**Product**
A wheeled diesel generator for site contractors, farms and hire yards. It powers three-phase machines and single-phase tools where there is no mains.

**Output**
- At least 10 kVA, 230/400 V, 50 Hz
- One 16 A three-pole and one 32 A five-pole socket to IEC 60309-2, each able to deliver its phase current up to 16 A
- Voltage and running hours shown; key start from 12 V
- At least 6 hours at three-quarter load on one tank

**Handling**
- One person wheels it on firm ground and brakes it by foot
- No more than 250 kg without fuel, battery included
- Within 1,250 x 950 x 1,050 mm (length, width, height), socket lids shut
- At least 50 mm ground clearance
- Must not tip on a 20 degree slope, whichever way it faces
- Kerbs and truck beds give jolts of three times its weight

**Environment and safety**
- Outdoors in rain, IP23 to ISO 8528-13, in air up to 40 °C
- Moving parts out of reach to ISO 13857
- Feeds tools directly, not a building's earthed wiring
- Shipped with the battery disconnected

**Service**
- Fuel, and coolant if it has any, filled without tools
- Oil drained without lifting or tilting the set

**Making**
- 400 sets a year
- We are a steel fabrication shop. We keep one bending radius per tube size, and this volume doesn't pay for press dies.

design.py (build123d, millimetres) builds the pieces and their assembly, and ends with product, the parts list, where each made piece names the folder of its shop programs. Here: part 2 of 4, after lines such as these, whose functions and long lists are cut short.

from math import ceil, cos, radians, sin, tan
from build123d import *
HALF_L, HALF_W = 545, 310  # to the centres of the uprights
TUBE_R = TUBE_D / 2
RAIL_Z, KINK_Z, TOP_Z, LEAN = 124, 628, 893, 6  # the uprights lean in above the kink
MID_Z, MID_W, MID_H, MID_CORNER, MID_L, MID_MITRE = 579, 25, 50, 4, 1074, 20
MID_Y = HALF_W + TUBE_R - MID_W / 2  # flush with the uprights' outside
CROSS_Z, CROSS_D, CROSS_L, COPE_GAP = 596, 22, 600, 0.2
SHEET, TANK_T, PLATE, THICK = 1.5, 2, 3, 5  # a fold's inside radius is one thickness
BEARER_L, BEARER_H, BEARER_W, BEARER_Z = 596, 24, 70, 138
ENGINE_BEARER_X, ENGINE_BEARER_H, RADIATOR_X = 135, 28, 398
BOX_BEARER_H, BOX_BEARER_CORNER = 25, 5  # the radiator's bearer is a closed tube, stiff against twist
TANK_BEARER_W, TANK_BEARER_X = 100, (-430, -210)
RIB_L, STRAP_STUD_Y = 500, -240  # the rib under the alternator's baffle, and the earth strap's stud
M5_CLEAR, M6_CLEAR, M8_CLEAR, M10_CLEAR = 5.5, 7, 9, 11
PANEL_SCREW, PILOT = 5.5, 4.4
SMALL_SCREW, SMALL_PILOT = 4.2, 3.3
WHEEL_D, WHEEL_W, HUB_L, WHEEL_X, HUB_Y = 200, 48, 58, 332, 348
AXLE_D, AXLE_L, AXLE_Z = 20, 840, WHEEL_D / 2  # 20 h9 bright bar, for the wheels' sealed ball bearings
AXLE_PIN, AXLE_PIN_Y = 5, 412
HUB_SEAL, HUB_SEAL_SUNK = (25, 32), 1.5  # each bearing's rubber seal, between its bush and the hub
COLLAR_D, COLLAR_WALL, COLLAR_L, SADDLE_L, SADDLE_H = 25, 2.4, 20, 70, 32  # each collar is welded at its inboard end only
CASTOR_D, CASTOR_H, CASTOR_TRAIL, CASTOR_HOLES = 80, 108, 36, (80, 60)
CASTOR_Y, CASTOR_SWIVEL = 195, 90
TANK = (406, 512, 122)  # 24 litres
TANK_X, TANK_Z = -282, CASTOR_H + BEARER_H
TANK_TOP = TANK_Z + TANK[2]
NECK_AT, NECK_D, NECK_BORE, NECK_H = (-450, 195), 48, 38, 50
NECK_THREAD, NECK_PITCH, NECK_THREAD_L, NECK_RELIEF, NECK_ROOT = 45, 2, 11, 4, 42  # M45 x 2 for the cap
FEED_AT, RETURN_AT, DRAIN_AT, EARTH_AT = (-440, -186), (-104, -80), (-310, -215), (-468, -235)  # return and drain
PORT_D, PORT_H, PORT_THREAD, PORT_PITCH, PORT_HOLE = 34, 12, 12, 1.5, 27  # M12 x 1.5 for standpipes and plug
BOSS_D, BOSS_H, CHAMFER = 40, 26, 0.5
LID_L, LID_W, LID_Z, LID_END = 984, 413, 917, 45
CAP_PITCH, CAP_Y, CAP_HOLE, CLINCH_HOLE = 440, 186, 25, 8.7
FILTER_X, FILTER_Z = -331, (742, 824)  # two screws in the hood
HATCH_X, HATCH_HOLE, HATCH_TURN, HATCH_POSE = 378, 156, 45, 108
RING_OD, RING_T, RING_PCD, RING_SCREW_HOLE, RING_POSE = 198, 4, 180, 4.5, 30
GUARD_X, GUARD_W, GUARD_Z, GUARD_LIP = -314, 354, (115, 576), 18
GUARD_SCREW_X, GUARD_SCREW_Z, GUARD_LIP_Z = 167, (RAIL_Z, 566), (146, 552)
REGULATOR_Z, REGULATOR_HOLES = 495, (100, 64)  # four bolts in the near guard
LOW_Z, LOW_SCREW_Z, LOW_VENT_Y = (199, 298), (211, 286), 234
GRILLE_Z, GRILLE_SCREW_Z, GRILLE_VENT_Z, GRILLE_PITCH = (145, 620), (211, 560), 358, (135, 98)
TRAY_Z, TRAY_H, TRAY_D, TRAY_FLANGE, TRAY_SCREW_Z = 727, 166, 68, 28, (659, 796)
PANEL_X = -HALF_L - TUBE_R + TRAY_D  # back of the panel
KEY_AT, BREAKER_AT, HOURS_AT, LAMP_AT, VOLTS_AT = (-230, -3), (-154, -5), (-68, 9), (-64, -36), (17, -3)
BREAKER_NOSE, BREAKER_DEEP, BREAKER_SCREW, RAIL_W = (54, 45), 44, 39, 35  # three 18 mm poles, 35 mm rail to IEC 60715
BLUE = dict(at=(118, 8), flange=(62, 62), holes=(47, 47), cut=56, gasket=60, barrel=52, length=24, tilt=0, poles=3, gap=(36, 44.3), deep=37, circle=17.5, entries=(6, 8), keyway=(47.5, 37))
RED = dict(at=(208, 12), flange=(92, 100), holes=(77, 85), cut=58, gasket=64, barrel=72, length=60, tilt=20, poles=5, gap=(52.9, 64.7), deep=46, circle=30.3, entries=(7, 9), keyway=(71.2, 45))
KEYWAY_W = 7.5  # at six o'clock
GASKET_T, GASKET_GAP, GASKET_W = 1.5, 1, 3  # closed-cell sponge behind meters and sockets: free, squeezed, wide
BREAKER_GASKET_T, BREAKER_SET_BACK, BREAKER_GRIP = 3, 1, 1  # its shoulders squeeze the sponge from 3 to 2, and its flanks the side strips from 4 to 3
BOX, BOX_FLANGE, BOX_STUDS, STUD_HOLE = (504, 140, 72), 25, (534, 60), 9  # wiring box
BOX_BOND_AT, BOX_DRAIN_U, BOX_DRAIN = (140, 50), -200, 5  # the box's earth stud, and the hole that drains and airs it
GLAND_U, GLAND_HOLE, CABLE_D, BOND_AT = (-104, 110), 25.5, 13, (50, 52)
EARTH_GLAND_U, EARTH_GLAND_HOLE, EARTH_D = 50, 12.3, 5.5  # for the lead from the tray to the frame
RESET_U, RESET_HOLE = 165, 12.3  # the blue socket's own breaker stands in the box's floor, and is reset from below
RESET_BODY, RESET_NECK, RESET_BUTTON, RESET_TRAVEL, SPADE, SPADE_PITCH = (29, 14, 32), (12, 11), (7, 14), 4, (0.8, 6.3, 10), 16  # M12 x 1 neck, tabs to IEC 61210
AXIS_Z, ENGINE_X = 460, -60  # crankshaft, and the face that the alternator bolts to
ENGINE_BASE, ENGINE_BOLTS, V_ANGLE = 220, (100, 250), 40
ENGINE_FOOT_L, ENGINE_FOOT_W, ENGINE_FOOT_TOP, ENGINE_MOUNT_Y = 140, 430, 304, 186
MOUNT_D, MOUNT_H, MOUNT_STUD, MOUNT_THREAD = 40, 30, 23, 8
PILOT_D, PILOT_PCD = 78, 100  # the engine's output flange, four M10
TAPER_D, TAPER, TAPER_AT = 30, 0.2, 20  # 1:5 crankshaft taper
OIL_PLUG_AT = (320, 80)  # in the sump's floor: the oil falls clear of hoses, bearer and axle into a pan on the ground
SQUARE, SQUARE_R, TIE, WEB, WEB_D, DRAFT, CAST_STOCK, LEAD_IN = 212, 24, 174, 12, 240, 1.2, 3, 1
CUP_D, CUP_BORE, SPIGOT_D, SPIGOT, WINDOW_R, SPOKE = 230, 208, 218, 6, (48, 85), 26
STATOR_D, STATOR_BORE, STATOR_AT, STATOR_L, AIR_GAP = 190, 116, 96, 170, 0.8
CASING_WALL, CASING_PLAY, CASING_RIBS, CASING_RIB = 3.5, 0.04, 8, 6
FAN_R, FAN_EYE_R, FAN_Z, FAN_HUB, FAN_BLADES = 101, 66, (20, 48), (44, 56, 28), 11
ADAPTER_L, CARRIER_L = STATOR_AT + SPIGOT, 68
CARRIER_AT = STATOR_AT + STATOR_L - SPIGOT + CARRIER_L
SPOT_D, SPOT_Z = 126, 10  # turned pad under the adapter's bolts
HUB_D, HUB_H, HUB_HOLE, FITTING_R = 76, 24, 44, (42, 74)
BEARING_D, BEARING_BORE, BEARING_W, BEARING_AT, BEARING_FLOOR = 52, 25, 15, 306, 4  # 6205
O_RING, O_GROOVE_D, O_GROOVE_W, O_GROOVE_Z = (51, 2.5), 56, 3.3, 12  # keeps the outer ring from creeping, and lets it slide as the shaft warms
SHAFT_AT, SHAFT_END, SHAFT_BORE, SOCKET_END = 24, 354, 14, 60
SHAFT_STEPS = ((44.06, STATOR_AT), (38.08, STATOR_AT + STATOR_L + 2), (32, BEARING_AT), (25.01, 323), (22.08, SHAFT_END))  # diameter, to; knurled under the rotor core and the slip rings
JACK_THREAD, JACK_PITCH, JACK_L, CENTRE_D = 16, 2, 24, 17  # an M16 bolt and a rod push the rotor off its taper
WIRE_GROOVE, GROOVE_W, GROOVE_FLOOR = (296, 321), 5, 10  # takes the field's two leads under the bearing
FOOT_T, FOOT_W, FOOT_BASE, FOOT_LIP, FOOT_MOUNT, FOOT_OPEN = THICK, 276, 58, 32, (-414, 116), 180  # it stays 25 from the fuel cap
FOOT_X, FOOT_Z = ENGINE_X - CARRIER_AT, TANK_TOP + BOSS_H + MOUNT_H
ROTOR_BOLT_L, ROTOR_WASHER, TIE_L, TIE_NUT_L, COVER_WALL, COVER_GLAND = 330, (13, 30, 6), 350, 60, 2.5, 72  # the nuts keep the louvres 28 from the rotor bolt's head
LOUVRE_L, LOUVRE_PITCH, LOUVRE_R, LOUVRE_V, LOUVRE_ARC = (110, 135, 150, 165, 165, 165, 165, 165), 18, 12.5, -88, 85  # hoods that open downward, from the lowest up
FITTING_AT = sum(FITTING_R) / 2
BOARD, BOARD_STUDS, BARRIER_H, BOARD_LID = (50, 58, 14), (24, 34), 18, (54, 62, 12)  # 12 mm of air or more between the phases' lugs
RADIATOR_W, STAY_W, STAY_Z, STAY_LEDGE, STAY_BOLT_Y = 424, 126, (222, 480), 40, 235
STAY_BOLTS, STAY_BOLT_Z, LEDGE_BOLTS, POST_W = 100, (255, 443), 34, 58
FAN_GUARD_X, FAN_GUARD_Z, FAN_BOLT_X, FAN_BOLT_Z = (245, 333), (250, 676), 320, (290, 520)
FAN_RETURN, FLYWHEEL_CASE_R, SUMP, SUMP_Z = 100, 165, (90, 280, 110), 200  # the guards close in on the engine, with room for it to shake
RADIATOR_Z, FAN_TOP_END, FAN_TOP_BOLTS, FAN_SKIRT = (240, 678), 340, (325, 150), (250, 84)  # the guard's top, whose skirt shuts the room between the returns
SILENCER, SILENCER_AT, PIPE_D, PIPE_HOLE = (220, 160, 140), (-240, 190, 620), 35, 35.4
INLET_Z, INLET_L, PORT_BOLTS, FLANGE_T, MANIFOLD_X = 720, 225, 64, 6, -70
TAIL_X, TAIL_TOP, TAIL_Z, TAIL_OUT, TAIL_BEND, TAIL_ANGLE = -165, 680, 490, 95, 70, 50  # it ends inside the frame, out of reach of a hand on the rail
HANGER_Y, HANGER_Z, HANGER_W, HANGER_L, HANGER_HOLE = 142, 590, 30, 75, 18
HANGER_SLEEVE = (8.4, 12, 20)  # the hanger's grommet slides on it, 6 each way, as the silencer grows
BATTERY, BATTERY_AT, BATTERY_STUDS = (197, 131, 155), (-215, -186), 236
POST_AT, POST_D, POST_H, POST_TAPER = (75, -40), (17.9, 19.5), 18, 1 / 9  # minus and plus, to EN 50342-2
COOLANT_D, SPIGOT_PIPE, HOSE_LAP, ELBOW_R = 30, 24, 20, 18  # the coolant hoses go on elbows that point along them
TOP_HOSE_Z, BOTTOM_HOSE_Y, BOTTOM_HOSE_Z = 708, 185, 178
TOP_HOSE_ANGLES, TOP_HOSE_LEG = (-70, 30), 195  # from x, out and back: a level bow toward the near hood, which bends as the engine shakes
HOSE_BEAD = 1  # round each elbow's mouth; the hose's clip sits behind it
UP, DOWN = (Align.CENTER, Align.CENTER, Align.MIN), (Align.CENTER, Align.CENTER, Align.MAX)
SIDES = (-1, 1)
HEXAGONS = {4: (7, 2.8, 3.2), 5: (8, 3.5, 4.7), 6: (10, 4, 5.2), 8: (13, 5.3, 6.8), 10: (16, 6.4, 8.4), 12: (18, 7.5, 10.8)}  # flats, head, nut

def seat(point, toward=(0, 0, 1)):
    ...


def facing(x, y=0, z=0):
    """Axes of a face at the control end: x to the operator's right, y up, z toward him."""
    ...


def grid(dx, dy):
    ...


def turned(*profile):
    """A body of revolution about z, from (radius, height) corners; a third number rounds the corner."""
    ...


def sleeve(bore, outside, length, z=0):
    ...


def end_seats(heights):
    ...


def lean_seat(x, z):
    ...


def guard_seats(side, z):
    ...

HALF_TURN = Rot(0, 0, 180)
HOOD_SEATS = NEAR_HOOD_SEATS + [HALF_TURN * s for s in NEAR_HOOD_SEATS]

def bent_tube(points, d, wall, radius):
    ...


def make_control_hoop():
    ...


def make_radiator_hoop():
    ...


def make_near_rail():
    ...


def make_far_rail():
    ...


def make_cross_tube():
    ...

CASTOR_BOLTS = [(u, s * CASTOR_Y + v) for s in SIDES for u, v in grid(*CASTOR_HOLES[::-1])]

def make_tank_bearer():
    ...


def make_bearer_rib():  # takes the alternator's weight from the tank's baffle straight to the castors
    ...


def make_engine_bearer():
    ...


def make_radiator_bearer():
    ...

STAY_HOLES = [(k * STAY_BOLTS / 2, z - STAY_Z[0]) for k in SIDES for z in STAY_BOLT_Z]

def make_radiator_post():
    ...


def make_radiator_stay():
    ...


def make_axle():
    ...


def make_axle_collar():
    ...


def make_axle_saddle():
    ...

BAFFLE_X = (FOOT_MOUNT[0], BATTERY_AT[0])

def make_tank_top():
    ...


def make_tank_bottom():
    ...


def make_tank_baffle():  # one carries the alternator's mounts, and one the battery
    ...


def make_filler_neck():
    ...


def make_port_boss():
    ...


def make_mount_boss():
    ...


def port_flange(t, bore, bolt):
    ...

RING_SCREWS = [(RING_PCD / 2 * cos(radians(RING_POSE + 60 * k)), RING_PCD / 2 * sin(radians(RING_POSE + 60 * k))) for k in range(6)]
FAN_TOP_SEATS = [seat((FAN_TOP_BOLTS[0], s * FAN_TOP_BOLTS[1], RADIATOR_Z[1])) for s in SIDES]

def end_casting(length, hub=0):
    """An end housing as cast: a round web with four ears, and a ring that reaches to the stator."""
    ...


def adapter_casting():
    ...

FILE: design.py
def carrier_casting():
    with BuildPart() as casting:
        add(end_casting(CARRIER_L, HUB_H))
        with BuildSketch(Plane.XY.offset(-CAST_STOCK)) as windows:
            Circle(WINDOW_R[1])
            Circle(WINDOW_R[0], mode=Mode.SUBTRACT)
            with PolarLocations(0, 2, angular_range=180):
                Rectangle(SQUARE, SPOKE, mode=Mode.SUBTRACT)
            fillet(windows.vertices(), 4)
        extrude(amount=WEB + CAST_STOCK, taper=-2, mode=Mode.SUBTRACT)
    return casting.part


def seat_bore(d, floor, mouth):
    """The room of a bored seat, with a lead-in at its mouth."""
    return turned((0, floor), (d / 2, floor), (d / 2, mouth - LEAD_IN), (d / 2 + LEAD_IN, mouth), (0, mouth))


def housing(casting, length, bore):
    with BuildPart() as part:
        add(casting)
        Box(2 * SQUARE, 2 * SQUARE, length, align=UP, mode=Mode.INTERSECT)
        add(seat_bore(SPIGOT_D, length - SPIGOT, length), mode=Mode.SUBTRACT)
        with Locations(seat((0, 0, 0), (0, 0, -1))):
            CounterSinkHole(bore / 2, bore / 2 + LEAD_IN, counter_sink_angle=90)
        with GridLocations(TIE, TIE, 2, 2):
            Hole(M8_CLEAR / 2)
    return part.part


PILOT_BOLTS = [p.position for p in PolarLocations(PILOT_PCD / 2, 4).local_locations]
FITTING_ANGLES = (0, 90, 270)  # terminal block, brush holder, voltage regulator
FITTING_SCREWS = [(r * cos(radians(a)), r * sin(radians(a))) for a in FITTING_ANGLES for r in FITTING_R]
EARTH_SCREW = (-FITTING_R[1], 0)


def make_adapter():
    with BuildPart() as adapter:
        add(housing(adapter_casting(), ADAPTER_L, PILOT_D))
        with Locations((0, 0, SPOT_Z)):
            Cylinder(SPOT_D / 2, WEB, align=UP, mode=Mode.SUBTRACT)
        with Locations(*PILOT_BOLTS):
            Hole(M10_CLEAR / 2)
    return adapter.part


def make_bearing_carrier():
    with BuildPart() as carrier:
        add(housing(carrier_casting(), CARRIER_L, HUB_HOLE))
        add(seat_bore(BEARING_D, BEARING_FLOOR, HUB_H), mode=Mode.SUBTRACT)  # for a 6205 bearing
        with Locations((0, 0, O_GROOVE_Z)):
            Cylinder(O_GROOVE_D / 2, O_GROOVE_W, align=UP, mode=Mode.SUBTRACT)
        with Locations(*[(-u, v) for u, v in FITTING_SCREWS + [EARTH_SCREW]]):
            Hole(5 / 2)
    return carrier.part


def taper_r(z):
    return (TAPER_D - TAPER * (z - TAPER_AT)) / 2


def shaft_outline():
    """From the socket to the slip rings; each seat has a chamfer that leads the pressed part on."""
    points, start = [(SHAFT_STEPS[0][0] / 2 - CHAMFER, SHAFT_AT)], SHAFT_AT + CHAMFER
    for d, end in SHAFT_STEPS:
        points += [(d / 2, start), (d / 2, end - CHAMFER), (d / 2 - CHAMFER, end)]
        start = end
    return points


def make_rotor_shaft():  # with its core, fan and rings pressed on, the rings are skimmed and the rotor is balanced to G6.3
    with BuildPart() as shaft:
        add(turned((taper_r(SHAFT_AT), SHAFT_AT), *shaft_outline(), (SHAFT_BORE / 2, SHAFT_END), (SHAFT_BORE / 2, SOCKET_END), (taper_r(SOCKET_END), SOCKET_END)))
        with Locations((0, 0, SHAFT_END)):  # jacking thread, and the centre that the seats are turned on
            CounterSinkHole(JACK_THREAD / 2, CENTRE_D / 2, JACK_L, counter_sink_angle=60)
        with BuildSketch(Plane.YZ.offset(GROOVE_FLOOR)), Locations((0, sum(WIRE_GROOVE) / 2)):
            SlotCenterToCenter(WIRE_GROOVE[1] - WIRE_GROOVE[0], GROOVE_W, rotation=90)
        extrude(amount=GROOVE_FLOOR, mode=Mode.SUBTRACT)
    return shaft.part


COVER_RIM, COVER_DRAFT = 0.5, 1.5
LOUVRE_ROWS = [LOUVRE_V + k * LOUVRE_PITCH for k in range(len(LOUVRE_L))]


def cover_body(inward):
    """The louvred cover's outside, or the room within it."""
    top = TIE_NUT_L + COVER_WALL - inward
    with BuildPart() as body:
        with BuildSketch(Plane.XY.offset(COVER_RIM)):
            RectangleRounded(SQUARE - 2 * inward, SQUARE - 2 * inward, SQUARE_R - inward)
        extrude(amount=top - COVER_RIM, taper=COVER_DRAFT)
        fillet(body.edges().group_by(Axis.Z)[-1], 6 - inward)
        for v, length in zip(LOUVRE_ROWS, LOUVRE_L):  # hood and room end in one plane, which is the mouth
            with BuildSketch(Plane((0, v, TIE_NUT_L))):
                SlotOverall(length - 2 * inward, 2 * (LOUVRE_R - inward))
                split(bisect_by=Plane.XZ, keep=Keep.BOTTOM)
            revolve(axis=Axis((0, v, TIE_NUT_L), (1, 0, 0)), revolution_arc=LOUVRE_ARC)
    return body.part


def make_alternator_cover():
    with BuildPart() as cover:
        add(cover_body(0))
        add(cover_body(COVER_WALL), mode=Mode.SUBTRACT)
        with BuildSketch():
            with GridLocations(TIE, TIE, 2, 2):
                Circle(M8_CLEAR / 2)
            with Locations((0, COVER_GLAND)):
                Circle(GLAND_HOLE / 2)
        extrude(amount=2 * TIE_NUT_L, mode=Mode.SUBTRACT)
    return cover.part


# ---- Bought: windings and bearing

ROTOR_R = STATOR_BORE / 2 - AIR_GAP


def make_stator_core():
    return sleeve(STATOR_BORE, STATOR_D, STATOR_L, STATOR_AT)


def make_stator_casing():  # its ribs grip the core, and air runs between them
    with BuildPart() as casing:
        with BuildSketch(Plane.XY.offset(STATOR_AT)):
            Circle((SPIGOT_D - CASING_PLAY) / 2)
            Circle(SPIGOT_D / 2 - CASING_WALL, mode=Mode.SUBTRACT)
            with PolarLocations(STATOR_D / 2, CASING_RIBS):
                Rectangle(SPIGOT_D - STATOR_D - CASING_WALL, CASING_RIB)
            Circle(STATOR_D / 2, mode=Mode.SUBTRACT)
        extrude(amount=STATOR_L)
    return casing.part


def make_end_winding():
    with BuildPart() as winding:
        add(sleeve(STATOR_BORE + 8, STATOR_D - 20, 28))
        fillet(winding.edges().group_by(Axis.Z)[-1], 10)
    return winding.part


def make_rotor_core():
    with BuildPart() as core:
        with BuildSketch(Plane.XY.offset(STATOR_AT)):
            Circle(ROTOR_R)
            with GridLocations(2 * ROTOR_R, 0, 2, 1):  # room for the field coil beside the two poles
                Rectangle(58, 70, mode=Mode.SUBTRACT)
            Circle(19, mode=Mode.SUBTRACT)
        extrude(amount=STATOR_L)
    return core.part


def make_field_coil():
    with BuildPart() as coil:
        with BuildSketch(Plane.XZ), Locations((0, STATOR_AT + STATOR_L / 2)):
            RectangleRounded(2 * ROTOR_R - 28, STATOR_L + 36, 18)
            Rectangle(2 * ROTOR_R - 58, STATOR_L, mode=Mode.SUBTRACT)
        extrude(amount=34, both=True)
        Hole(23, 2 * SHAFT_END)
    return coil.part


def make_rotor_fan():  # its eye faces the windings, and its shroud fills the adapter's ring
    (back, front), hub = FAN_Z, FAN_HUB[1] / 2
    with BuildPart() as fan:
        add(turned((hub, back), (FAN_EYE_R - 2, back), (FAN_EYE_R - 2, back + 3), (hub + 4, back + 3), (hub + 4, front), (hub, front)))
        with Locations((0, 0, back)), PolarLocations(0.75 * FAN_R, FAN_BLADES):
            Box(FAN_R / 2, 3, front - back, align=UP)
        add(sleeve(2 * FAN_EYE_R, 2 * FAN_R + 1, 2.5, front))
    return fan.part


def make_slip_rings():
    with BuildPart() as rings:
        add(sleeve(22, 38, 30))
        add(sleeve(35, 40, 3, 15), mode=Mode.SUBTRACT)
    return rings.part


def fitting(size, centre=FITTING_AT):
    """A block that is held by two screws in wells."""
    with BuildPart() as block:
        with Locations((centre, 0)):
            Box(*size, align=UP)
        fillet(block.edges().filter_by(Axis.Z), 3)
        with Locations(*[(r, 0, size[2]) for r in FITTING_R]):
            CounterBoreHole(M5_CLEAR / 2, 5.5, size[2] - 4)
    return block.part

def make_brush_holder():
    with BuildPart() as holder:
        add(fitting((58, 22, 22), 53))
        with Locations((22, 0, 4), (22, 0, 19)):  # carbon brushes
            Box(6, 6, 6)
    return holder.part


def make_terminal_block():
    with BuildPart() as block:
        add(fitting(BOARD))
        with Locations((FITTING_AT, 0, BOARD[2])):
            with GridLocations(*BOARD_STUDS, 2, 2):  # U, V, W and star point, each with its nut
                Cylinder(3, 12, align=UP)
                add(hexagon(10, 5))
            Box(2, BOARD[1], BARRIER_H, align=UP)  # barrier, and the pillar for the lid's screw
            Cylinder(5, BARRIER_H, align=UP)
            with Locations((0, 0, BARRIER_H)):
                Cylinder(2.5, 12, align=DOWN, mode=Mode.SUBTRACT)
    return block.part


def make_terminal_lid():  # rests on the barrier; the wires pass under its skirt
    length, width, deep = BOARD_LID
    with BuildPart() as lid:
        with Locations((0, 0, SHEET)):
            Box(length, width, deep, align=DOWN)
        Box(length - 2 * SHEET, width - 2 * SHEET, deep, align=DOWN, mode=Mode.SUBTRACT)
        Hole(M5_CLEAR / 2)
    return lid.part


# ---- Bought: engine and radiator, from the engine's face on the crankshaft's axis

BANKS = [Pos(150 + 12 * s, 0, 0) * Rot(-s * V_ANGLE, 0, 0) for s in SIDES]
ENGINE_FEET = [(ENGINE_BEARER_X - ENGINE_X + x, y) for x, y in grid(*ENGINE_BOLTS)]
STARTER_AT, SOLENOID_AT, ALONG_X = (-168, -95), (-186, -34), (0, 90, 0)
FUEL_VALVE = seat((205, 0, 160), (1, 0, 0))  # at the pumps' cool end
THERMOSTAT_AT, WATER_PUMP_AT = Vector(222, -125, 205), Vector(245, 150, -70)
HOSE_OUT, HOSE_BACK = (Vector(cos(radians(a)), sin(radians(a))) for a in TOP_HOSE_ANGLES)
ENGINE_OUTLET = [THERMOSTAT_AT, *[Vector(THERMOSTAT_AT.X, THERMOSTAT_AT.Y, TOP_HOSE_Z - AXIS_Z) + HOSE_OUT * k for k in (0, 2 * HOSE_LAP)]]
ENGINE_INLET = [WATER_PUMP_AT - (0, 5, 0), *[Vector(WATER_PUMP_AT.X, BOTTOM_HOSE_Y, WATER_PUMP_AT.Z - z) for z in (0, 2 * HOSE_LAP)]]
OIL_SWITCH, COOLANT_SWITCH = seat((150, -122, 22), (0, -1, 0)), seat(THERMOSTAT_AT - (0, 22, 0), (0, -1, 0))
ENGINE_PORTS = [FUEL_VALVE, OIL_SWITCH, COOLANT_SWITCH]
ENGINE_EARTHS = [Plane(at, x_dir=way, z_dir=(0, -1, 0)).location for at, way in (((60, -105, -150), (0, 0, -1)), ((215, -122, 15), (1, 0, -1)))]  # for the battery's minus lead and the strap to the frame

FUSE_SEAT = Plane((75 - FITTING_AT, -122, 10), x_dir=(1, 0, 0), z_dir=(0, -1, 0)).location
FUSE_SCREWS = [FUSE_SEAT * Pos(r, 0) for r in FITTING_R]


def hose_elbow(points):
    with BuildPart() as elbow:
        add(bent_tube(points, SPIGOT_PIPE, 2, ELBOW_R))
        with Locations(seat(points[-1], points[-2] - points[-1]) * Pos(0, 0, 2 * HOSE_BEAD)):
            Torus(SPIGOT_PIPE / 2, HOSE_BEAD)
    return elbow.part


def make_engine_block():
    base, port = ENGINE_BASE - AXIS_Z, Vector(MANIFOLD_X - ENGINE_X + 1, SILENCER_AT[1], INLET_Z - AXIS_Z)
    with BuildPart() as block:
        with BuildSketch(Plane.YZ.offset(25)) as case:
            Polygon((-105, base), (105, base), (105, -110), (122, -70), (122, 50), (60, 125), (-60, 125), (-122, 50), (-122, -70), (-105, -110))
            fillet(case.vertices(), 15)
        extrude(amount=250)
        with Locations((ENGINE_BEARER_X - ENGINE_X, 0, base)):
            Box(ENGINE_FOOT_L, 280, 16, align=UP)
        with Locations(*[(x, y, base) for x, y in ENGINE_FEET]):
            Cylinder(M10_CLEAR / 2, 40, mode=Mode.SUBTRACT)
        with Locations(Rot(*ALONG_X)):  # output boss with its pilot, and the flywheel housing
            add(turned((0, -5), (PILOT_D / 2 - 0.03, -5), (PILOT_D / 2 - 0.03, 0), (62, 0), (62, 275), (FLYWHEEL_CASE_R, 275), (FLYWHEEL_CASE_R, 330), (158, 330), (158, 283), (0, 283)))
            with Locations(*PILOT_BOLTS):
                Cylinder(5, 48, mode=Mode.SUBTRACT)
            Cylinder(17.6, 600, mode=Mode.SUBTRACT)
        with Locations((235, *STARTER_AT)):
            Cylinder(34, 58, rotation=ALONG_X, align=UP)
        with Locations((320, 0, SUMP_Z - AXIS_Z)):  # oil sump
            Box(*SUMP, align=UP)
        with BuildSketch(*[Plane(bank).offset(60) for bank in BANKS]):  # cylinders
            RectangleRounded(130, 116, 30)
        extrude(amount=150)
        for z, size, height, taper in ((210, (126, 124, 16), 55, 0), (265, (110, 84, 20), 42, 8)):  # heads and rocker covers
            with BuildSketch(*[Plane(bank).offset(z) for bank in BANKS]):
                RectangleRounded(*size)
            extrude(amount=height, taper=taper)
        with Locations((150, 0, 125)):  # injection pumps, and the air cleaner above them
            Box(110, 60, 135, align=UP)
        with Locations((150, 0, 295)):
            Cylinder(58, 210, rotation=ALONG_X)
        with Locations((70, 130, -40)):  # oil filter
            Cylinder(38, 110, rotation=(90, 0, 0))
        add(bent_tube([port, port + (45, 0, 0), (35, 0, 165), (35, -150, 175), (73, -150, 175)], 38, 3, 30))  # exhaust manifold
        with Locations((75, 110, 220)):
            Cylinder(15, 60, rotation=ALONG_X)
        with Locations(Plane(port, x_dir=(0, 1, 0), z_dir=(1, 0, 0))):
            add(port_flange(12, PIPE_D - 3, 8))
        with Locations((45, 0, 110)):
            Box(30, 40, 40, align=UP)
        with Locations(THERMOSTAT_AT):  # on the near head
            Box(44, 44, 44)
        with Locations(seat(WATER_PUMP_AT, (0, 1, 0))):
            Cylinder(28, 60, align=DOWN)
        for elbow in (ENGINE_OUTLET, ENGINE_INLET):  # for the coolant hoses
            add(hose_elbow(elbow))
        with Locations(seat((*OIL_PLUG_AT, SUMP_Z - AXIS_Z), (0, 0, -1))):  # oil drain plug
            add(hexagon(17, 7))
        for seats, d in ((ENGINE_PORTS, 12), (ENGINE_EARTHS, 8), (FUSE_SCREWS, 5)):
            with Locations(*seats):
                Cylinder(d / 2, 16, align=DOWN, mode=Mode.SUBTRACT)
    return block.part


def make_starter():
    return turned((0, 0), (32, 0), (40, 8), (40, 125), (34, 135), (34, 165), (0, 165))


def make_solenoid():
    with BuildPart() as solenoid:
        add(turned((0, 0), (20, 0), (23.6, 6), (23.6, 85), (0, 85)))
        with GridLocations(22, 0, 2, 1):  # studs for battery and motor, and the coil's spade
            Cylinder(4, 14, align=DOWN)
        with Locations((0, -14)):
            Box(6, 1, 10, align=DOWN)
    return solenoid.part


def make_fuel_valve():  # screwed into the injection pump
    with BuildPart() as valve:
        add(turned((0, -12), (6, -12), (6, 0), (15, 0), (15, 40), (0, 40)))
        with Locations((0, 0, 40)), GridLocations(14, 0, 2, 1):
            Box(1, 6, 8, align=UP)
    return valve.part


def make_engine_switch(spades):
    with BuildPart() as switch:
        add(turned((0, -12), (6, -12), (6, 0), (10, 0), (10, 26), (0, 26)))
        add(hexagon(22, 10))
        with Locations((0, 0, 26)), GridLocations(7, 0, spades, 1):
            Box(1, 6, 8, align=UP)
    return switch.part


def make_crankshaft():  # with its flywheel; z points to the alternator
    with BuildPart() as crank:
        add(turned((0, -432), (30, -432), (30, -325), (145, -325), (145, -284), (17.5, -284), (17.5, 14), (TAPER_D / 2, 14), (TAPER_D / 2, TAPER_AT), (taper_r(55), 55), (0, 55)))
        with Locations((0, 0, 55)):
            Cylinder(6, 28, align=DOWN, mode=Mode.SUBTRACT)
    return crank.part


def make_engine_fan():
    with BuildPart() as fan:
        add(sleeve(60, 130, 34, -430))
        with Locations((0, 0, -413)), PolarLocations(119, 7), Locations(Rot(28, 0, 0)):  # 15 clear of the cowl
            Box(118, 64, 3)
    return fan.part


RADIATOR_NECK, RADIATOR_COCK = (392, 0, 772), (360, -172, RADIATOR_Z[0])  # the neck lies under the hatch
TOP_HOSE_CORNER = ENGINE_OUTLET[2] + (ENGINE_X, 0, AXIS_Z) + HOSE_OUT * TOP_HOSE_LEG
INLET_KNEE = TOP_HOSE_CORNER + HOSE_BACK * (TOP_HOSE_LEG + 2 * HOSE_LAP)
RADIATOR_INLET = [Vector(INLET_KNEE.X, 10 - RADIATOR_W / 2, TOP_HOSE_Z), INLET_KNEE, TOP_HOSE_CORNER + HOSE_BACK * TOP_HOSE_LEG]  # in the header tank's near end
RADIATOR_OUTLET = [Vector(x, BOTTOM_HOSE_Y, z) for x, z in ((440, RADIATOR_Z[0] + 5), (440, BOTTOM_HOSE_Z), (400, BOTTOM_HOSE_Z))]
RADIATOR_BOLTS = [(RADIATOR_X + x, STAY_Z[0] + z) for x, z in STAY_HOLES] + [(FAN_BOLT_X, z) for z in FAN_BOLT_Z]
RADIATOR_SEATS = [seat((x, s * RADIATOR_W / 2, z), (0, s, 0)) for x, z in RADIATOR_BOLTS for s in SIDES] + FAN_TOP_SEATS


def make_radiator():
    low, high = RADIATOR_Z
    with BuildPart() as radiator:
        with Locations((408, 0, low)):  # cowl and core
            Box(126, RADIATOR_W, high - low, align=UP)
        with Locations(*[(325, s * (RADIATOR_W / 2 - 7.5), low) for s in SIDES]):
            Box(40, 15, high - low, align=UP)
        with Locations((330, 0, low)):
            Box(30, RADIATOR_W, 10, align=UP)
        with Locations((325, 0, high)):
            Box(40, RADIATOR_W, 16, align=DOWN)
        with Locations((380, 0, AXIS_Z)):
            Cylinder(195, 72, rotation=ALONG_X, mode=Mode.SUBTRACT)
        with Locations((445, 0, AXIS_Z)), GridLocations(0, 18, 1, 21):  # air passages between the tubes
            Box(60, 10, 380, mode=Mode.SUBTRACT)
        with BuildSketch(Plane.XZ), Locations((416, high + 25)):  # header tank
            RectangleRounded(110, 70, 14)
        extrude(amount=RADIATOR_W / 2 - 6, both=True)
        with Locations(RADIATOR_NECK):  # filler neck and 0.9 bar cap
            Cylinder(20, 45, align=DOWN)
            Cylinder(29, 10, align=DOWN)
        for elbow in (RADIATOR_INLET, RADIATOR_OUTLET):  # for the top hose and the bottom one
            add(hose_elbow(elbow))
        with Locations(RADIATOR_COCK):  # drain cock, and its lever
            Cylinder(10, 34, align=DOWN)
            with Locations((0, -14, -14)):
                Box(26, 12, 4)
        with Locations(*RADIATOR_SEATS):
            Cylinder(4, 15, align=DOWN, mode=Mode.SUBTRACT)
    return radiator.part


def battery_post(d):
    return turned((0, 0), (d / 2, 0), ((d - POST_TAPER * POST_H) / 2, POST_H), (0, POST_H))


def make_battery():
    with BuildPart() as battery:
        Box(*BATTERY, align=UP)
        chamfer(battery.edges(), 3)
        for k, d in zip(SIDES, POST_D):
            with Locations((k * POST_AT[0], POST_AT[1], BATTERY[2])):
                add(battery_post(d))
    return battery.part


def make_charge_regulator():
    with BuildPart() as regulator:
        Box(116, 80, 28, align=UP)
        with Locations((0, 0, 28)), GridLocations(11, 0, 8, 1):
            Box(7, 80, 24, mode=Mode.SUBTRACT)
        with GridLocations(*REGULATOR_HOLES, 2, 2):
            Cylinder(3, 16, align=UP, mode=Mode.SUBTRACT)
    return regulator.part


FILTER_INLET = [(28, 20, 50), (48, 20, 50), (48, -10, 50)]  # an elbow that points down


def make_fuel_filter():  # its bracket lies on z = 0, and y is up
    pitch = (FILTER_Z[1] - FILTER_Z[0]) / cos(radians(LEAN))
    with BuildPart() as unit:
        Box(30, pitch + 20, 12, align=UP)
        with Locations((0, 20, 8)):
            Box(60, 24, 70, align=UP)
        with Locations((0, -36, 50)):
            Cylinder(33, 90, rotation=(90, 0, 0))
        add(bent_tube(FILTER_INLET, 9, 1.5, 8))
        with GridLocations(0, pitch, 1, 2):
            Hole(3)
    return unit.part


def make_fuel_cap():  # its washer, drawn as one with it, seats on the neck at z = 0
    with BuildPart() as cap:
        r = NECK_THREAD / 2
        add(turned((r, -12), (28, -12), (28, 12), (26, 14), (0, 14), (0, -150), (14, -150), (14, -128), (3, -128), (3, 0), (r, 0)))  # with the gauge's float
        with PolarLocations(29, 8):
            Cylinder(3, 16, mode=Mode.SUBTRACT)
    return cap.part


def make_fuel_dial():
    with BuildPart() as dial:
        Cylinder(25, 1.5, align=UP)
        with Locations((0, 0, 1.5)), PolarLocations(21, 8):
            Box(5, 1.2, 1, mode=Mode.SUBTRACT)
        Hole(1.1)
    return dial.part


def make_standpipe():
    with BuildPart() as pipe:
        add(turned((4, -PORT_H - TANK[2] + 8), (4, -12), (6, -12), (6, 0), (4.5, 0), (4.5, 28), (3, 28), (3, -PORT_H - TANK[2] + 8)))
        add(hexagon(17, 8, 8))
    return pipe.part


# ---- Bought: running gear

def make_tyre():
    r, w = WHEEL_D / 2, WHEEL_W / 2
    with BuildPart() as tyre:
        add(sleeve(132, WHEEL_D, WHEEL_W, -w))
        fillet(tyre.edges().filter_by(GeomType.CIRCLE).group_by(SortBy.RADIUS)[-1], 10)
        add(turned((66, -8), (66, 8), (62, 4), (62, -4)))  # bead, held between the two discs
        for z in (-8, 6):
            add(sleeve(WHEEL_D - 3, 2 * r + 2, 2, z), mode=Mode.SUBTRACT)
    return tyre.part


def make_wheel_disc():  # collar and washer touch only the bearings' bushes, which are drawn as one with it
    end, (bush, seal) = HUB_L / 2, [d / 2 for d in HUB_SEAL]
    floor, rim = end - HUB_SEAL_SUNK, end - CHAMFER
    half = [(AXLE_D / 2 + 0.15, end), (bush, end), (bush, floor), (seal, floor), (seal, rim), (19, rim), (22, 22), (34, 7), (56, 5), (61, 19), (64, 22), (66, 21), (66, 8), (62, 4)]
    return turned(*half, *[(r, -z) for r, z in reversed(half)])


def make_castor_plate():
    with BuildPart() as plate:
        with BuildSketch():
            RectangleRounded(100, 85, 7.5)
            with GridLocations(*CASTOR_HOLES, 2, 2):
                Circle(M8_CLEAR / 2, mode=Mode.SUBTRACT)
        extrude(amount=-3)
        add(turned((0, -3), (23, -3), (29, -7.5), (6, -7.5), (6, -15.7), (9, -15.7), (6, -18.5), (0, -18.5)))  # ball race and king pin
    return plate.part


CASTOR_AXLE, PEDAL_AT = (-CASTOR_TRAIL, 0, CASTOR_D / 2 - CASTOR_H), (-52, 0, -23)


def make_castor_fork():
    with BuildPart() as fork:
        with BuildSketch(Plane.XZ):
            Polygon((32, -13), (32, -23), (-28, -78), (-48, -78), (-58, -19), (-32, -13))
        extrude(amount=22.5, both=True)
        with Locations((0, 0, -15.5)):
            Box(200, 40, 100, align=DOWN, mode=Mode.SUBTRACT)
        with Locations((-82, 0, 0)):
            Box(100, 40, 100, mode=Mode.SUBTRACT)
        add(sleeve(12.2, 62, 5.5, -13))
        Hole(6.1)
        for at, r in ((CASTOR_AXLE, 5), (PEDAL_AT, 2.5)):
            with Locations(at):
                Cylinder(r, 45 + 2 * r, rotation=(90, 0, 0))
    return fork.part


def make_castor_wheel():
    with BuildPart() as wheel:
        Cylinder(CASTOR_D / 2, 30)
        fillet(wheel.edges().filter_by(GeomType.CIRCLE), 5)
        Cylinder(11, 39.6)
        Hole(5.1)
    return wheel.part


def make_castor_pedal():
    with BuildPart() as pedal:
        with BuildSketch(Plane.XZ):
            Circle(4)
            Polygon((0, 1), (-16, 1), (-46, -4), (-46, -6.5), (-16, -1.5), (0, -1.5))
            Circle(2.6, mode=Mode.SUBTRACT)
        extrude(amount=19.6, both=True)
    return pedal.part


def make_mount_plate():
    return turned((0, 2), (MOUNT_D / 2 - 0.3, 2), (MOUNT_D / 2 - 0.3, 0), (4, 0), (4, 1 - MOUNT_STUD), (3, -MOUNT_STUD), (0, -MOUNT_STUD))


# ---- Bought: instruments; z = 0 is the panel's front

def make_key_switch():
    with BuildPart() as switch:
        add(turned((9.65, 9), (13.5, 9), (15, 7.5), (15, 0), (11, 0), (11, -20), (0, -20), (0, 2), (9.65, 2)))
        with Locations((0, 11.5, 0)):
            Box(3, 2.4, 1.2, align=DOWN)
    return switch.part


def make_key_contacts():
    with BuildPart() as block:
        Cylinder(10.5, 22, align=DOWN)
        with Locations((0, 0, -22)), PolarLocations(6, 3):  # battery, run and start
            Box(1, 6, 8, align=DOWN)
    return block.part


def make_key():
    with BuildPart() as key:
        add(turned((0, 2), (9.5, 2), (9.5, 10), (0, 10)))
        with BuildSketch(Plane.YZ):
            with Locations((0, 16)):
                Rectangle(8, 14)
            with Locations((0, 30)):
                RectangleRounded(24, 20, 8)
            with Locations((0, 35)):
                Circle(2.5, mode=Mode.SUBTRACT)
        extrude(amount=1, both=True)
    return key.part


TOGGLE_AT, TOGGLE_THROW = (0, -6, 12), 60


def make_breaker():
    with BuildPart() as breaker:
        with Locations((0, 0, -SHEET - GASKET_GAP)):
            Box(*BREAKER_NOSE, 16 + GASKET_GAP, align=UP)
            Box(BREAKER_NOSE[0], 82, BREAKER_DEEP + 4 - GASKET_GAP, align=DOWN)
        with Locations((0, 0, -SHEET - BREAKER_DEEP)):  # rail groove
            Box(60, RAIL_W + 0.4, 5, align=DOWN, mode=Mode.SUBTRACT)
        with Locations(TOGGLE_AT):
            Cylinder(6.2, 48.4, rotation=ALONG_X, mode=Mode.SUBTRACT)
        with Locations((0, 0, 14.5)), GridLocations(18, 0, 2, 1):  # seams between the poles
            Box(0.6, 46, 1, mode=Mode.SUBTRACT)
        with Locations((0, 0, -25)), GridLocations(18, 82, 3, 2):  # terminals
            Box(8, 12, 8, mode=Mode.SUBTRACT)
    return breaker.part


def make_breaker_toggle():
    with BuildPart() as toggle:
        Cylinder(6, 48, rotation=ALONG_X)
        with Locations(Rot(TOGGLE_THROW / 2, 0, 0)):
            with GridLocations(18, 0, 3, 1):
                Box(9, 4, 13, align=UP)
            with Locations((0, 0, 14)):
                Box(50, 5, 5)
    return toggle.part


def make_socket_breaker():  # its shoulder lies on z = 0, and its neck points down
    with BuildPart() as breaker:
        Box(*RESET_BODY, align=UP)
        Cylinder(RESET_NECK[0] / 2, RESET_NECK[1], align=DOWN)
        Cylinder(RESET_BUTTON[0] / 2 + 0.1, RESET_NECK[1], align=DOWN, mode=Mode.SUBTRACT)
        with Locations((0, 0, RESET_BODY[2])), GridLocations(SPADE_PITCH, 0, 2, 1):  # line and load
            Box(*SPADE, align=UP)
    return breaker.part


def make_reset_button():  # latched in; it springs out when the breaker trips
    with BuildPart() as button:
        Cylinder(RESET_BUTTON[0] / 2, RESET_BUTTON[1], align=DOWN)
    return button.part


def meter_case(bezel, cut, deep, window):
    with BuildPart() as case:
        with BuildSketch(Plane.XY.offset(GASKET_GAP)):
            RectangleRounded(bezel, bezel, 2)
        extrude(amount=6 - GASKET_GAP)
        with Locations((0, 0, GASKET_GAP)):
            Box(cut - 0.4, cut - 0.4, deep + GASKET_GAP, align=DOWN)
        with Locations((0, 0, 6)):
            Box(*window, align=DOWN, mode=Mode.SUBTRACT)
        with BuildSketch(Plane.XZ):  # snap catches behind the panel
            for s in SIDES:
                Polygon((s * (cut / 2 - 1), -SHEET), (s * (cut / 2 + 0.6), -SHEET), (s * (cut / 2 - 1), -12))
        extrude(amount=5, both=True)
        with Locations((0, 0, -deep)), GridLocations(cut / 2, 0, 2, 1):
            Cylinder(2.5, 10, align=DOWN)
    return case.part


NEEDLE_AT, DIAL = (22, -22, 2), 64


def make_voltmeter_dial():
    with BuildPart() as dial:
        Box(DIAL, DIAL, 1, align=UP)
        with Locations((*NEEDLE_AT[:2], 1)), PolarLocations(45, 11, 90, 90, endpoint=True):
            Box(6, 0.7, 0.6, mode=Mode.SUBTRACT)
        with Locations(NEEDLE_AT[:2]):
            Hole(1.1)
    return dial.part


def make_needle(length):
    with BuildPart() as needle:
        Cylinder(3.5, 1.2, align=UP)
        with Locations((-length / 2, 0)):
            Box(length, 1.4, 0.6, align=UP)
        Cylinder(1, 1, align=DOWN)
    return needle.part


def make_lamp():
    with BuildPart() as lamp:
        add(turned((0, 2), (10, 2), (10, 0), (8, 0), (8, -36), (0, -36)))
        with Locations((0, 0, -36)), GridLocations(12, 0, 2, 1):
            Box(10, 10, 9, align=UP, mode=Mode.SUBTRACT)
    return lamp.part


def make_lamp_lens():
    with BuildPart() as lens:
        add(turned((0, 2), (9, 2), (9, 9), (0, 9)))
        fillet(lens.edges().group_by(Axis.Z)[-1], 2.5)
    return lens.part


def mouth(outlet):
    return Rot(outlet["tilt"], 0, 0) * Pos(0, 0, outlet["length"])


def lid_hinge(outlet):
    return mouth(outlet) * Pos(0, outlet["barrel"] / 2 + 6, 0)


def make_outlet(outlet):
    r, poles, deep, keyway = outlet["barrel"] / 2, outlet["poles"], outlet["deep"], Pos(0, -outlet["gap"][1] / 2)
    beyond = outlet["keyway"][0] - outlet["gap"][1]
    with BuildPart() as body:
        with Locations(mouth(outlet)):
            Cylinder(r, outlet["length"] + 15, align=DOWN)
            with Locations(keyway):
                Box(KEYWAY_W + 4, 2 * beyond + 4, outlet["length"] + 15, align=DOWN)
        with Locations(lid_hinge(outlet)):
            Cylinder(2, 30, rotation=ALONG_X)
            with Locations((0, -3, 0)):
                Box(14, 10, 16, align=DOWN)
        split(bisect_by=Plane.XY)
        with BuildSketch():
            RectangleRounded(*outlet["flange"], 6)
            with GridLocations(*outlet["holes"], 2, 2):
                Circle(RING_SCREW_HOLE / 2, mode=Mode.SUBTRACT)
        extrude(amount=4)
        Cylinder(outlet["cut"] / 2 - 1, 32, align=DOWN)
        add(sleeve(outlet["cut"] - 1, outlet["gasket"] + 1, GASKET_GAP), mode=Mode.SUBTRACT)  # the gasket's groove
        with Locations(mouth(outlet)):  # gap for the plug's shroud, and the contact tubes with earth at six o'clock
            add(sleeve(*outlet["gap"], deep, -deep), mode=Mode.SUBTRACT)
            with Locations(keyway):
                Box(KEYWAY_W, 2 * beyond, outlet["keyway"][1], align=DOWN, mode=Mode.SUBTRACT)
            for n in range(poles):
                with PolarLocations(outlet["circle"] / 2, 1, 270 - n * 360 / poles):
                    Cylinder(outlet["entries"][n == 0] / 2, deep, align=DOWN, mode=Mode.SUBTRACT)
        with Locations((0, 0, -32)), PolarLocations(r / 2, poles, 270):  # terminals
            Cylinder(3, 10, align=UP, mode=Mode.SUBTRACT)
    return body.part

def make_outlet_lid(outlet):
    r = outlet["barrel"] / 2
    with BuildPart() as lid:
        with Locations((0, -r - 6, 0)):
            add(turned((0, 0), (r + 0.5, 0), (r + 0.5, -4), (r + 3, -4), (r + 3, 3), (r - 2, 6), (0, 6)))
            with Locations((0, r + 3, 0)):
                Box(16, 14, 16, mode=Mode.SUBTRACT)
            with Locations((0, -r - 3, 0)):  # finger tab
                Box(18, 12, 3, align=UP)
        with Locations((0, -4, 1)), GridLocations(22, 0, 2, 1):
            Box(6, 18, 10)
        with Locations((0, -r - 6, 0)):
            Cylinder(r + 0.5, 6, align=DOWN, mode=Mode.SUBTRACT)
            with Locations((0, -r)):  # clears the keyway
                Box(KEYWAY_W + 5, 12, 6, align=DOWN, mode=Mode.SUBTRACT)
        Cylinder(2.1, 32, rotation=ALONG_X, mode=Mode.SUBTRACT)
    return lid.part


# ---- Bought: fasteners and small parts

def hexagon(flats, height, bore=0):
    with BuildPart() as part:
        with BuildSketch():
            RegularPolygon(flats / 2, 6, major_radius=False)
            if bore:
                Circle(bore / 2, mode=Mode.SUBTRACT)
        extrude(amount=height)
    return part.part


def make_bolt(d, length):
    with BuildPart() as bolt:
        add(hexagon(*HEXAGONS[d][:2]))
        Cylinder(d / 2, length, align=DOWN)
    return bolt.part


def make_lock_nut(d):
    flats, _, height = HEXAGONS[d]
    with BuildPart() as nut:
        add(hexagon(flats, height, d))
        add(sleeve(d, 0.9 * flats, max(1.8, 0.3 * d), height))
    return nut.part


def make_flange_nut(d, flange_d):  # DIN 6923
    with BuildPart() as nut:
        add(hexagon(HEXAGONS[d][0], d, d))
        add(turned((d / 2, 0), (flange_d / 2, 0), (flange_d / 2, 1.1), (d / 2, 3)))
    return nut.part

def make_pan_screw(d, length, head, height, point=0.6):
    with BuildPart() as screw:
        add(turned((0, height), (0.3 * head, height), (0.45 * head, 0.75 * height), (head / 2, 0.45 * height), (head / 2, 0), (d / 2, 0),
                   (d / 2, point - length), (d / 2 - min(point, 0.4 * d), -length), (0, -length)))
        with Locations((0, 0, height)), PolarLocations(0, 2, angular_range=180):
            Box(0.5 * head, 0.12 * head, height, mode=Mode.SUBTRACT)
    return screw.part


def make_weld_stud(d, length, flange_d):
    return turned((0, 0), (flange_d / 2, 0), (flange_d / 2, 1), (d / 2, 1), (d / 2, length), (0, length))


def make_hole_plug():
    r = CAP_HOLE / 2
    with BuildPart() as plug:
        add(turned((0, 3), (7, 2.6), (12, 1.7), (15, 0.6), (15, 0), (r - 0.05, 0), (r - 0.05, -SHEET), (r + 0.4, -SHEET - 0.3), (r - 0.5, -9), (r - 1.3, -9), (r - 1.3, 0), (0, 0)))
        with Locations((0, 0, -0.8)), PolarLocations(r, 6):
            Box(6, 2, 9, align=DOWN, mode=Mode.SUBTRACT)
    return plug.part


def make_gland():
    with BuildPart() as gland:
        add(turned((CABLE_D / 2, -9), (12.5, -9), (12.5, 0), (14.5, 0), (14.5, 22), (10, 30), (CABLE_D / 2, 30)))
        add(hexagon(30, 7, 17))
    return gland.part


def make_earth_gland():
    with BuildPart() as gland:
        add(turned((EARTH_D / 2, -8), (6, -8), (6, 0), (7.2, 0), (7.2, 16), (5, 21), (EARTH_D / 2, 21)))
        add(hexagon(15, 5, 8))
    return gland.part


def sponge_frame(opening, width, t, grip=0):
    with BuildPart() as frame:
        with BuildSketch():
            RectangleRounded(opening[0] + 2 * width, opening[1] + 2 * width, width)
            Rectangle(opening[0] - 2 * grip, opening[1], mode=Mode.SUBTRACT)
        extrude(amount=t)
    return frame.part


def make_grommet(bore, hole, t, barb, lip=2):
    r = hole / 2
    return turned((bore / 2, lip), (r + lip, lip), (r + lip, 0), (r, 0), (r, -t), (r + barb, -t), (r + 0.5, -t - lip), (bore / 2, -t - lip))


def make_ring_terminal(d, barrel=6.4):
    with BuildPart() as terminal:
        with BuildSketch():
            Circle(d)
            with Locations((d + 2, 0)):
                Rectangle(12, 5)
            Circle(d / 2 + 0.2, mode=Mode.SUBTRACT)
        extrude(amount=1)
        with Locations((d + 12, 0, barrel / 2)):
            Cylinder(barrel / 2, 12, rotation=ALONG_X)
    return terminal.part


def make_terminal_boot():
    with BuildPart() as boot:
        Box(30, 24, 58, align=DOWN)
        fillet(boot.edges(), 4)
        Cone(11, 7, 40, align=UP)
        with Locations(seat((0, 12, -40), (0, -1, 0))):
            add(battery_post(POST_D[1]), mode=Mode.SUBTRACT)
    return boot.part


def make_battery_clamp():
    with BuildPart() as clamp:
        with BuildSketch(Plane.XZ):
            Circle(14)
            with Locations((16, 0), (-18, 0)):
                Rectangle(16, 14)
            Circle(POST_D[0] / 2, mode=Mode.SUBTRACT)
        extrude(amount=6, both=True)
        with Locations((18, 0)):
            Cylinder(4, 32)
    return clamp.part


if __name__ == "__main__":
    def alternator(s):
        return facing(ENGINE_X - s, 0, AXIS_Z)

    def on_panel(at, out=0):
        return facing(PANEL_X - SHEET - out, -at[0], TRAY_Z + at[1])

    def on_tank(at, up=0):
        return Pos(*at, TANK_TOP + up)

    def lifted(seats, by):
        return [s * Pos(0, 0, by) for s in seats]

    def under(seats, by):
        return [s * Pos(0, 0, -by) * FLIP for s in seats]

    FLIP = Rot(180, 0, 0)
    BOTH = (Pos(), HALF_TURN)
    engine, silencer, hatch_at = Pos(ENGINE_X, 0, AXIS_Z), Pos(SILENCER_AT), Pos(HATCH_X, 0, LID_Z)
    hubs = [seat((WHEEL_X, s * HUB_Y, AXLE_Z), (0, s, 0)) for s in SIDES]
    castors = [Pos(TANK_BEARER_X[0], s * CASTOR_Y, CASTOR_H) for s in SIDES]
    forks = [c * Rot(0, 0, CASTOR_SWIVEL) for c in castors]
    castor_seats = [Pos(TANK_BEARER_X[0] + x, y, CASTOR_H + PLATE) for x, y in CASTOR_BOLTS]
    bosses = [on_tank((FOOT_MOUNT[0], s * FOOT_MOUNT[1])) for s in SIDES]
    mounts = lifted(bosses, BOSS_H) + [Pos(ENGINE_BEARER_X, s * ENGINE_MOUNT_Y, BEARER_Z) for s in SIDES]
    ports = [on_tank(FEED_AT), on_tank(RETURN_AT), Pos(*DRAIN_AT, TANK_Z) * FLIP]
    neck_top, earths = on_tank(NECK_AT, NECK_H), [on_tank(EARTH_AT), Pos(ENGINE_BEARER_X, STRAP_STUD_Y, BEARER_Z)]
    battery = on_tank(BATTERY_AT, TANK_T)
    strap_seats = [battery * Pos(k * BATTERY_STUDS / 2, 0) for k in SIDES]
    stays = [Pos(RADIATOR_X, 0, STAY_Z[0]) * turn * Pos(0, -RADIATOR_W / 2) for turn in BOTH]
    ledge_seats = [Pos(RADIATOR_X + k * LEDGE_BOLTS / 2, s * STAY_BOLT_Y, STAY_Z[0] + PLATE) for s in SIDES for k in SIDES]
    radiator_seats = [seat((x, s * (RADIATOR_W / 2 + (SHEET if x == FAN_BOLT_X else PLATE)), z), (0, s, 0)) for x, z in RADIATOR_BOLTS for s in SIDES] + lifted(FAN_TOP_SEATS, SHEET)
    foot_seats = [Pos(ENGINE_X + x, y, ENGINE_BASE + 16) for x, y in ENGINE_FEET]
    ties = [alternator(0) * Pos(u, v) for u, v in grid(TIE, TIE)]
    fittings = [alternator(CARRIER_AT) * Rot(0, 0, a) for a in FITTING_ANGLES]
    board_lid = fittings[0] * Pos(FITTING_AT, 0, BOARD[2] + BARRIER_H)
    stator_earth = alternator(CARRIER_AT) * Location(EARTH_SCREW, (0, 0, 70))
    cover = alternator(CARRIER_AT + FOOT_T)
    manifold = facing(MANIFOLD_X, SILENCER_AT[1], INLET_Z)
    tail_pipe = Location((TAIL_X, SILENCER_AT[1], TAIL_TOP), (0, 0, TAIL_ANGLE))
    hanger_seat, hanger_x = facing(FOOT_X - FOOT_T, HANGER_Y, HANGER_Z), FOOT_X + (HANGER_SLEEVE[2] - PLATE) / 2
    near_guard = Plane((GUARD_X, -HALF_W - TUBE_R - SHEET, 0), x_dir=(-1, 0, 0), z_dir=(0, 1, 0)).location
    end_guard = Plane((-HALF_L - TUBE_R - SHEET, 0, 0), x_dir=(0, 1, 0), z_dir=(1, 0, 0)).location
    regulator = near_guard * Pos(0, REGULATOR_Z, SHEET)
    fuel_filter = Plane(lean_seat(FILTER_X, sum(FILTER_Z) / 2).position, x_dir=(-1, 0, 0), z_dir=(0, cos(radians(LEAN)), -sin(radians(LEAN)))).location
    wiring_box = facing(PANEL_X + BOX[2], 0, TRAY_Z)
    box_studs = under([on_panel(at) for at in grid(*BOX_STUDS)], SHEET)
    bonds = under([on_panel(BOND_AT)], SHEET) + [wiring_box * Location((*BOX_BOND_AT, SHEET), (0, 0, 180))]
    earth_lug, fuse_box = earths[0] * Location((0, 0, 1), (0, 0, 85)), engine * FUSE_SEAT
    strap_lugs = [engine * s for s in ENGINE_EARTHS] + [earths[1] * Pos(0, 0, 1)]
    fitting_seats = ([alternator(CARRIER_AT + 4) * Pos(p) for p in FITTING_SCREWS] + lifted([stator_earth], 1.6) + lifted([board_lid], SHEET)
                     + lifted([engine * s for s in FUSE_SCREWS], 4))
    exhaust_seats = [manifold * Pos(k * PORT_BOLTS / 2, 0, FLANGE_T) for k in SIDES]
    glands = [wiring_box * seat((u, -BOX[1] / 2, BOX[2] / 2), (0, -1, 0)) for u in GLAND_U] + [cover * Pos(0, COVER_GLAND, TIE_NUT_L + COVER_WALL)]
    earth_gland = wiring_box * seat((EARTH_GLAND_U, -BOX[1] / 2, BOX[2] / 2), (0, -1, 0))
    breaker = on_panel(BREAKER_AT, -BREAKER_SET_BACK)
    socket_breaker = wiring_box * Location((RESET_U, SHEET - BOX[1] / 2, BOX[2] / 2), (-90, 0, 0))
    ring_seats = [hatch_at * Pos(x, y, RING_T) for x, y in RING_SCREWS]
    panel_seats = {"tray": end_seats(TRAY_SCREW_Z), "tank guard": end_seats(LOW_SCREW_Z), "radiator guard": [HALF_TURN * s for s in end_seats(GRILLE_SCREW_Z)],
                   "side guards": [s for k in SIDES for z in GUARD_SCREW_Z for s in guard_seats(k, z)], "hood": HOOD_SEATS}
    outlet_seats = [on_panel(o["at"], 4) * Pos(u, v) for o in (BLUE, RED) for u, v in grid(*o["holes"])]
    boot, clamp = Location((42, -272, 185), (0, -18, 0)), Location((104, -250, 166), (0, -40, 0))

    tank_bearer, cross_tube, post, stay = make_tank_bearer(), make_cross_tube(), make_radiator_post(), make_radiator_stay()
    saddle, collar, port_boss, mount_boss = make_axle_saddle(), make_axle_collar(), make_port_boss(), make_mount_boss()
    tyre, disc, mount_plate, standpipe, gland = make_tyre(), make_wheel_disc(), make_mount_plate(), make_standpipe(), make_gland()
    castor_plate, castor_fork, castor_wheel, castor_pedal = make_castor_plate(), make_castor_fork(), make_castor_wheel(), make_castor_pedal()
    winding, plug, baffle = make_end_winding(), make_hole_plug(), make_tank_baffle()
    panel_screw, small_screw = make_pan_screw(PANEL_SCREW, 13, 10.4, 4.5, 4.4), make_pan_screw(SMALL_SCREW, 13, 8, 3.5, 3.4)
    screw_m5, screw_m6, screw_m8 = make_pan_screw(5, 12, 9.5, 3.7), make_pan_screw(6, 12, 12, 4.6), make_pan_screw(8, 12, 14, 4.4)
    bolt_m6, bolt_m8, long_m8, bolt_m10 = make_bolt(6, 12), make_bolt(8, 16), make_bolt(8, 20), make_bolt(10, 35)
    nut_m4, nut_m6, nut_m8, nut_m10 = make_lock_nut(4), make_flange_nut(6, 14.2), make_flange_nut(8, 17.9), make_lock_nut(10)
    washer_m8, axle_washer, stud_m6 = sleeve(8.4, 24, 2), sleeve(21, 37, 3), make_weld_stud(6, 16, 7.5)

    assembly = Compound(children=[
        make_control_hoop(),  # Control hoop-1
        HALF_TURN * make_radiator_hoop(),  # Radiator hoop-1
        Pos(0, -MID_Y, MID_Z) * make_near_rail(),  # Near rail-1
        Pos(0, MID_Y, MID_Z) * make_far_rail(),  # Far rail-1
        *[Location((k * HALF_L, 0, CROSS_Z), (0, 0, 90)) * cross_tube for k in SIDES],  # Cross tube
        *[Pos(x, 0, CASTOR_H) * tank_bearer for x in TANK_BEARER_X],  # Tank bearer
        facing(FOOT_MOUNT[0] + PLATE / 2, 0, CASTOR_H + (BEARER_H + PLATE) / 2) * make_bearer_rib(),  # Bearer rib-1
        Pos(ENGINE_BEARER_X, 0, BEARER_Z) * FLIP * make_engine_bearer(),  # Engine bearer-1
        Location((RADIATOR_X, 0, BEARER_Z - BOX_BEARER_H / 2), (0, 0, 90)) * make_radiator_bearer(),  # Radiator bearer-1
        *[s * Rot(0, 180, 0) * post for s in stays],  # Radiator post
        *[s * hexagon(14, 6.5, 8) for s in castor_seats],  # Weld nut
        Location((WHEEL_X, 0, AXLE_Z), (90, 0, 0)) * make_axle(),  # Axle-1
        *[Location((WHEEL_X, s * HALF_W + THICK / 2, AXLE_Z), (90, 0, 0)) * saddle for s in SIDES],  # Axle saddle
        *[h * collar for h in lifted(hubs, -COLLAR_L - 0.3)],  # Axle collar
        *[h * tyre for h in lifted(hubs, HUB_L / 2)],  # Tyre
        *[h * disc for h in lifted(hubs, HUB_L / 2)],  # Wheel disc
        *[h * axle_washer for h in lifted(hubs, HUB_L + 0.3)],  # Axle washer
        *[Location((WHEEL_X - 14, s * AXLE_PIN_Y, AXLE_Z), ALONG_X) * sleeve(3, AXLE_PIN, 28) for s in SIDES],  # Axle pin
        *[c * Rot(0, 0, 90) * castor_plate for c in castors],  # Castor plate
        *[f * castor_fork for f in forks],  # Castor fork
        *[f * Location(CASTOR_AXLE, (90, 0, 0)) * castor_wheel for f in forks],  # Castor wheel
        *[f * Pos(PEDAL_AT) * castor_pedal for f in forks],  # Castor pedal
        *[s * bolt_m8 for s in under(castor_seats, 2 * PLATE)],  # Castor bolt
        Pos(TANK_X, 0, TANK_Z) * make_tank_bottom(),  # Tank bottom-1
        Pos(TANK_X, 0, TANK_Z) * make_tank_top(),  # Tank top-1
        *[facing(x + TANK_T / 2, 0, TANK_Z + TANK[2] / 2) * baffle for x in BAFFLE_X],  # Tank baffle

        on_tank(NECK_AT) * make_filler_neck(),  # Filler neck-1
        *[p * port_boss for p in ports],  # Port boss
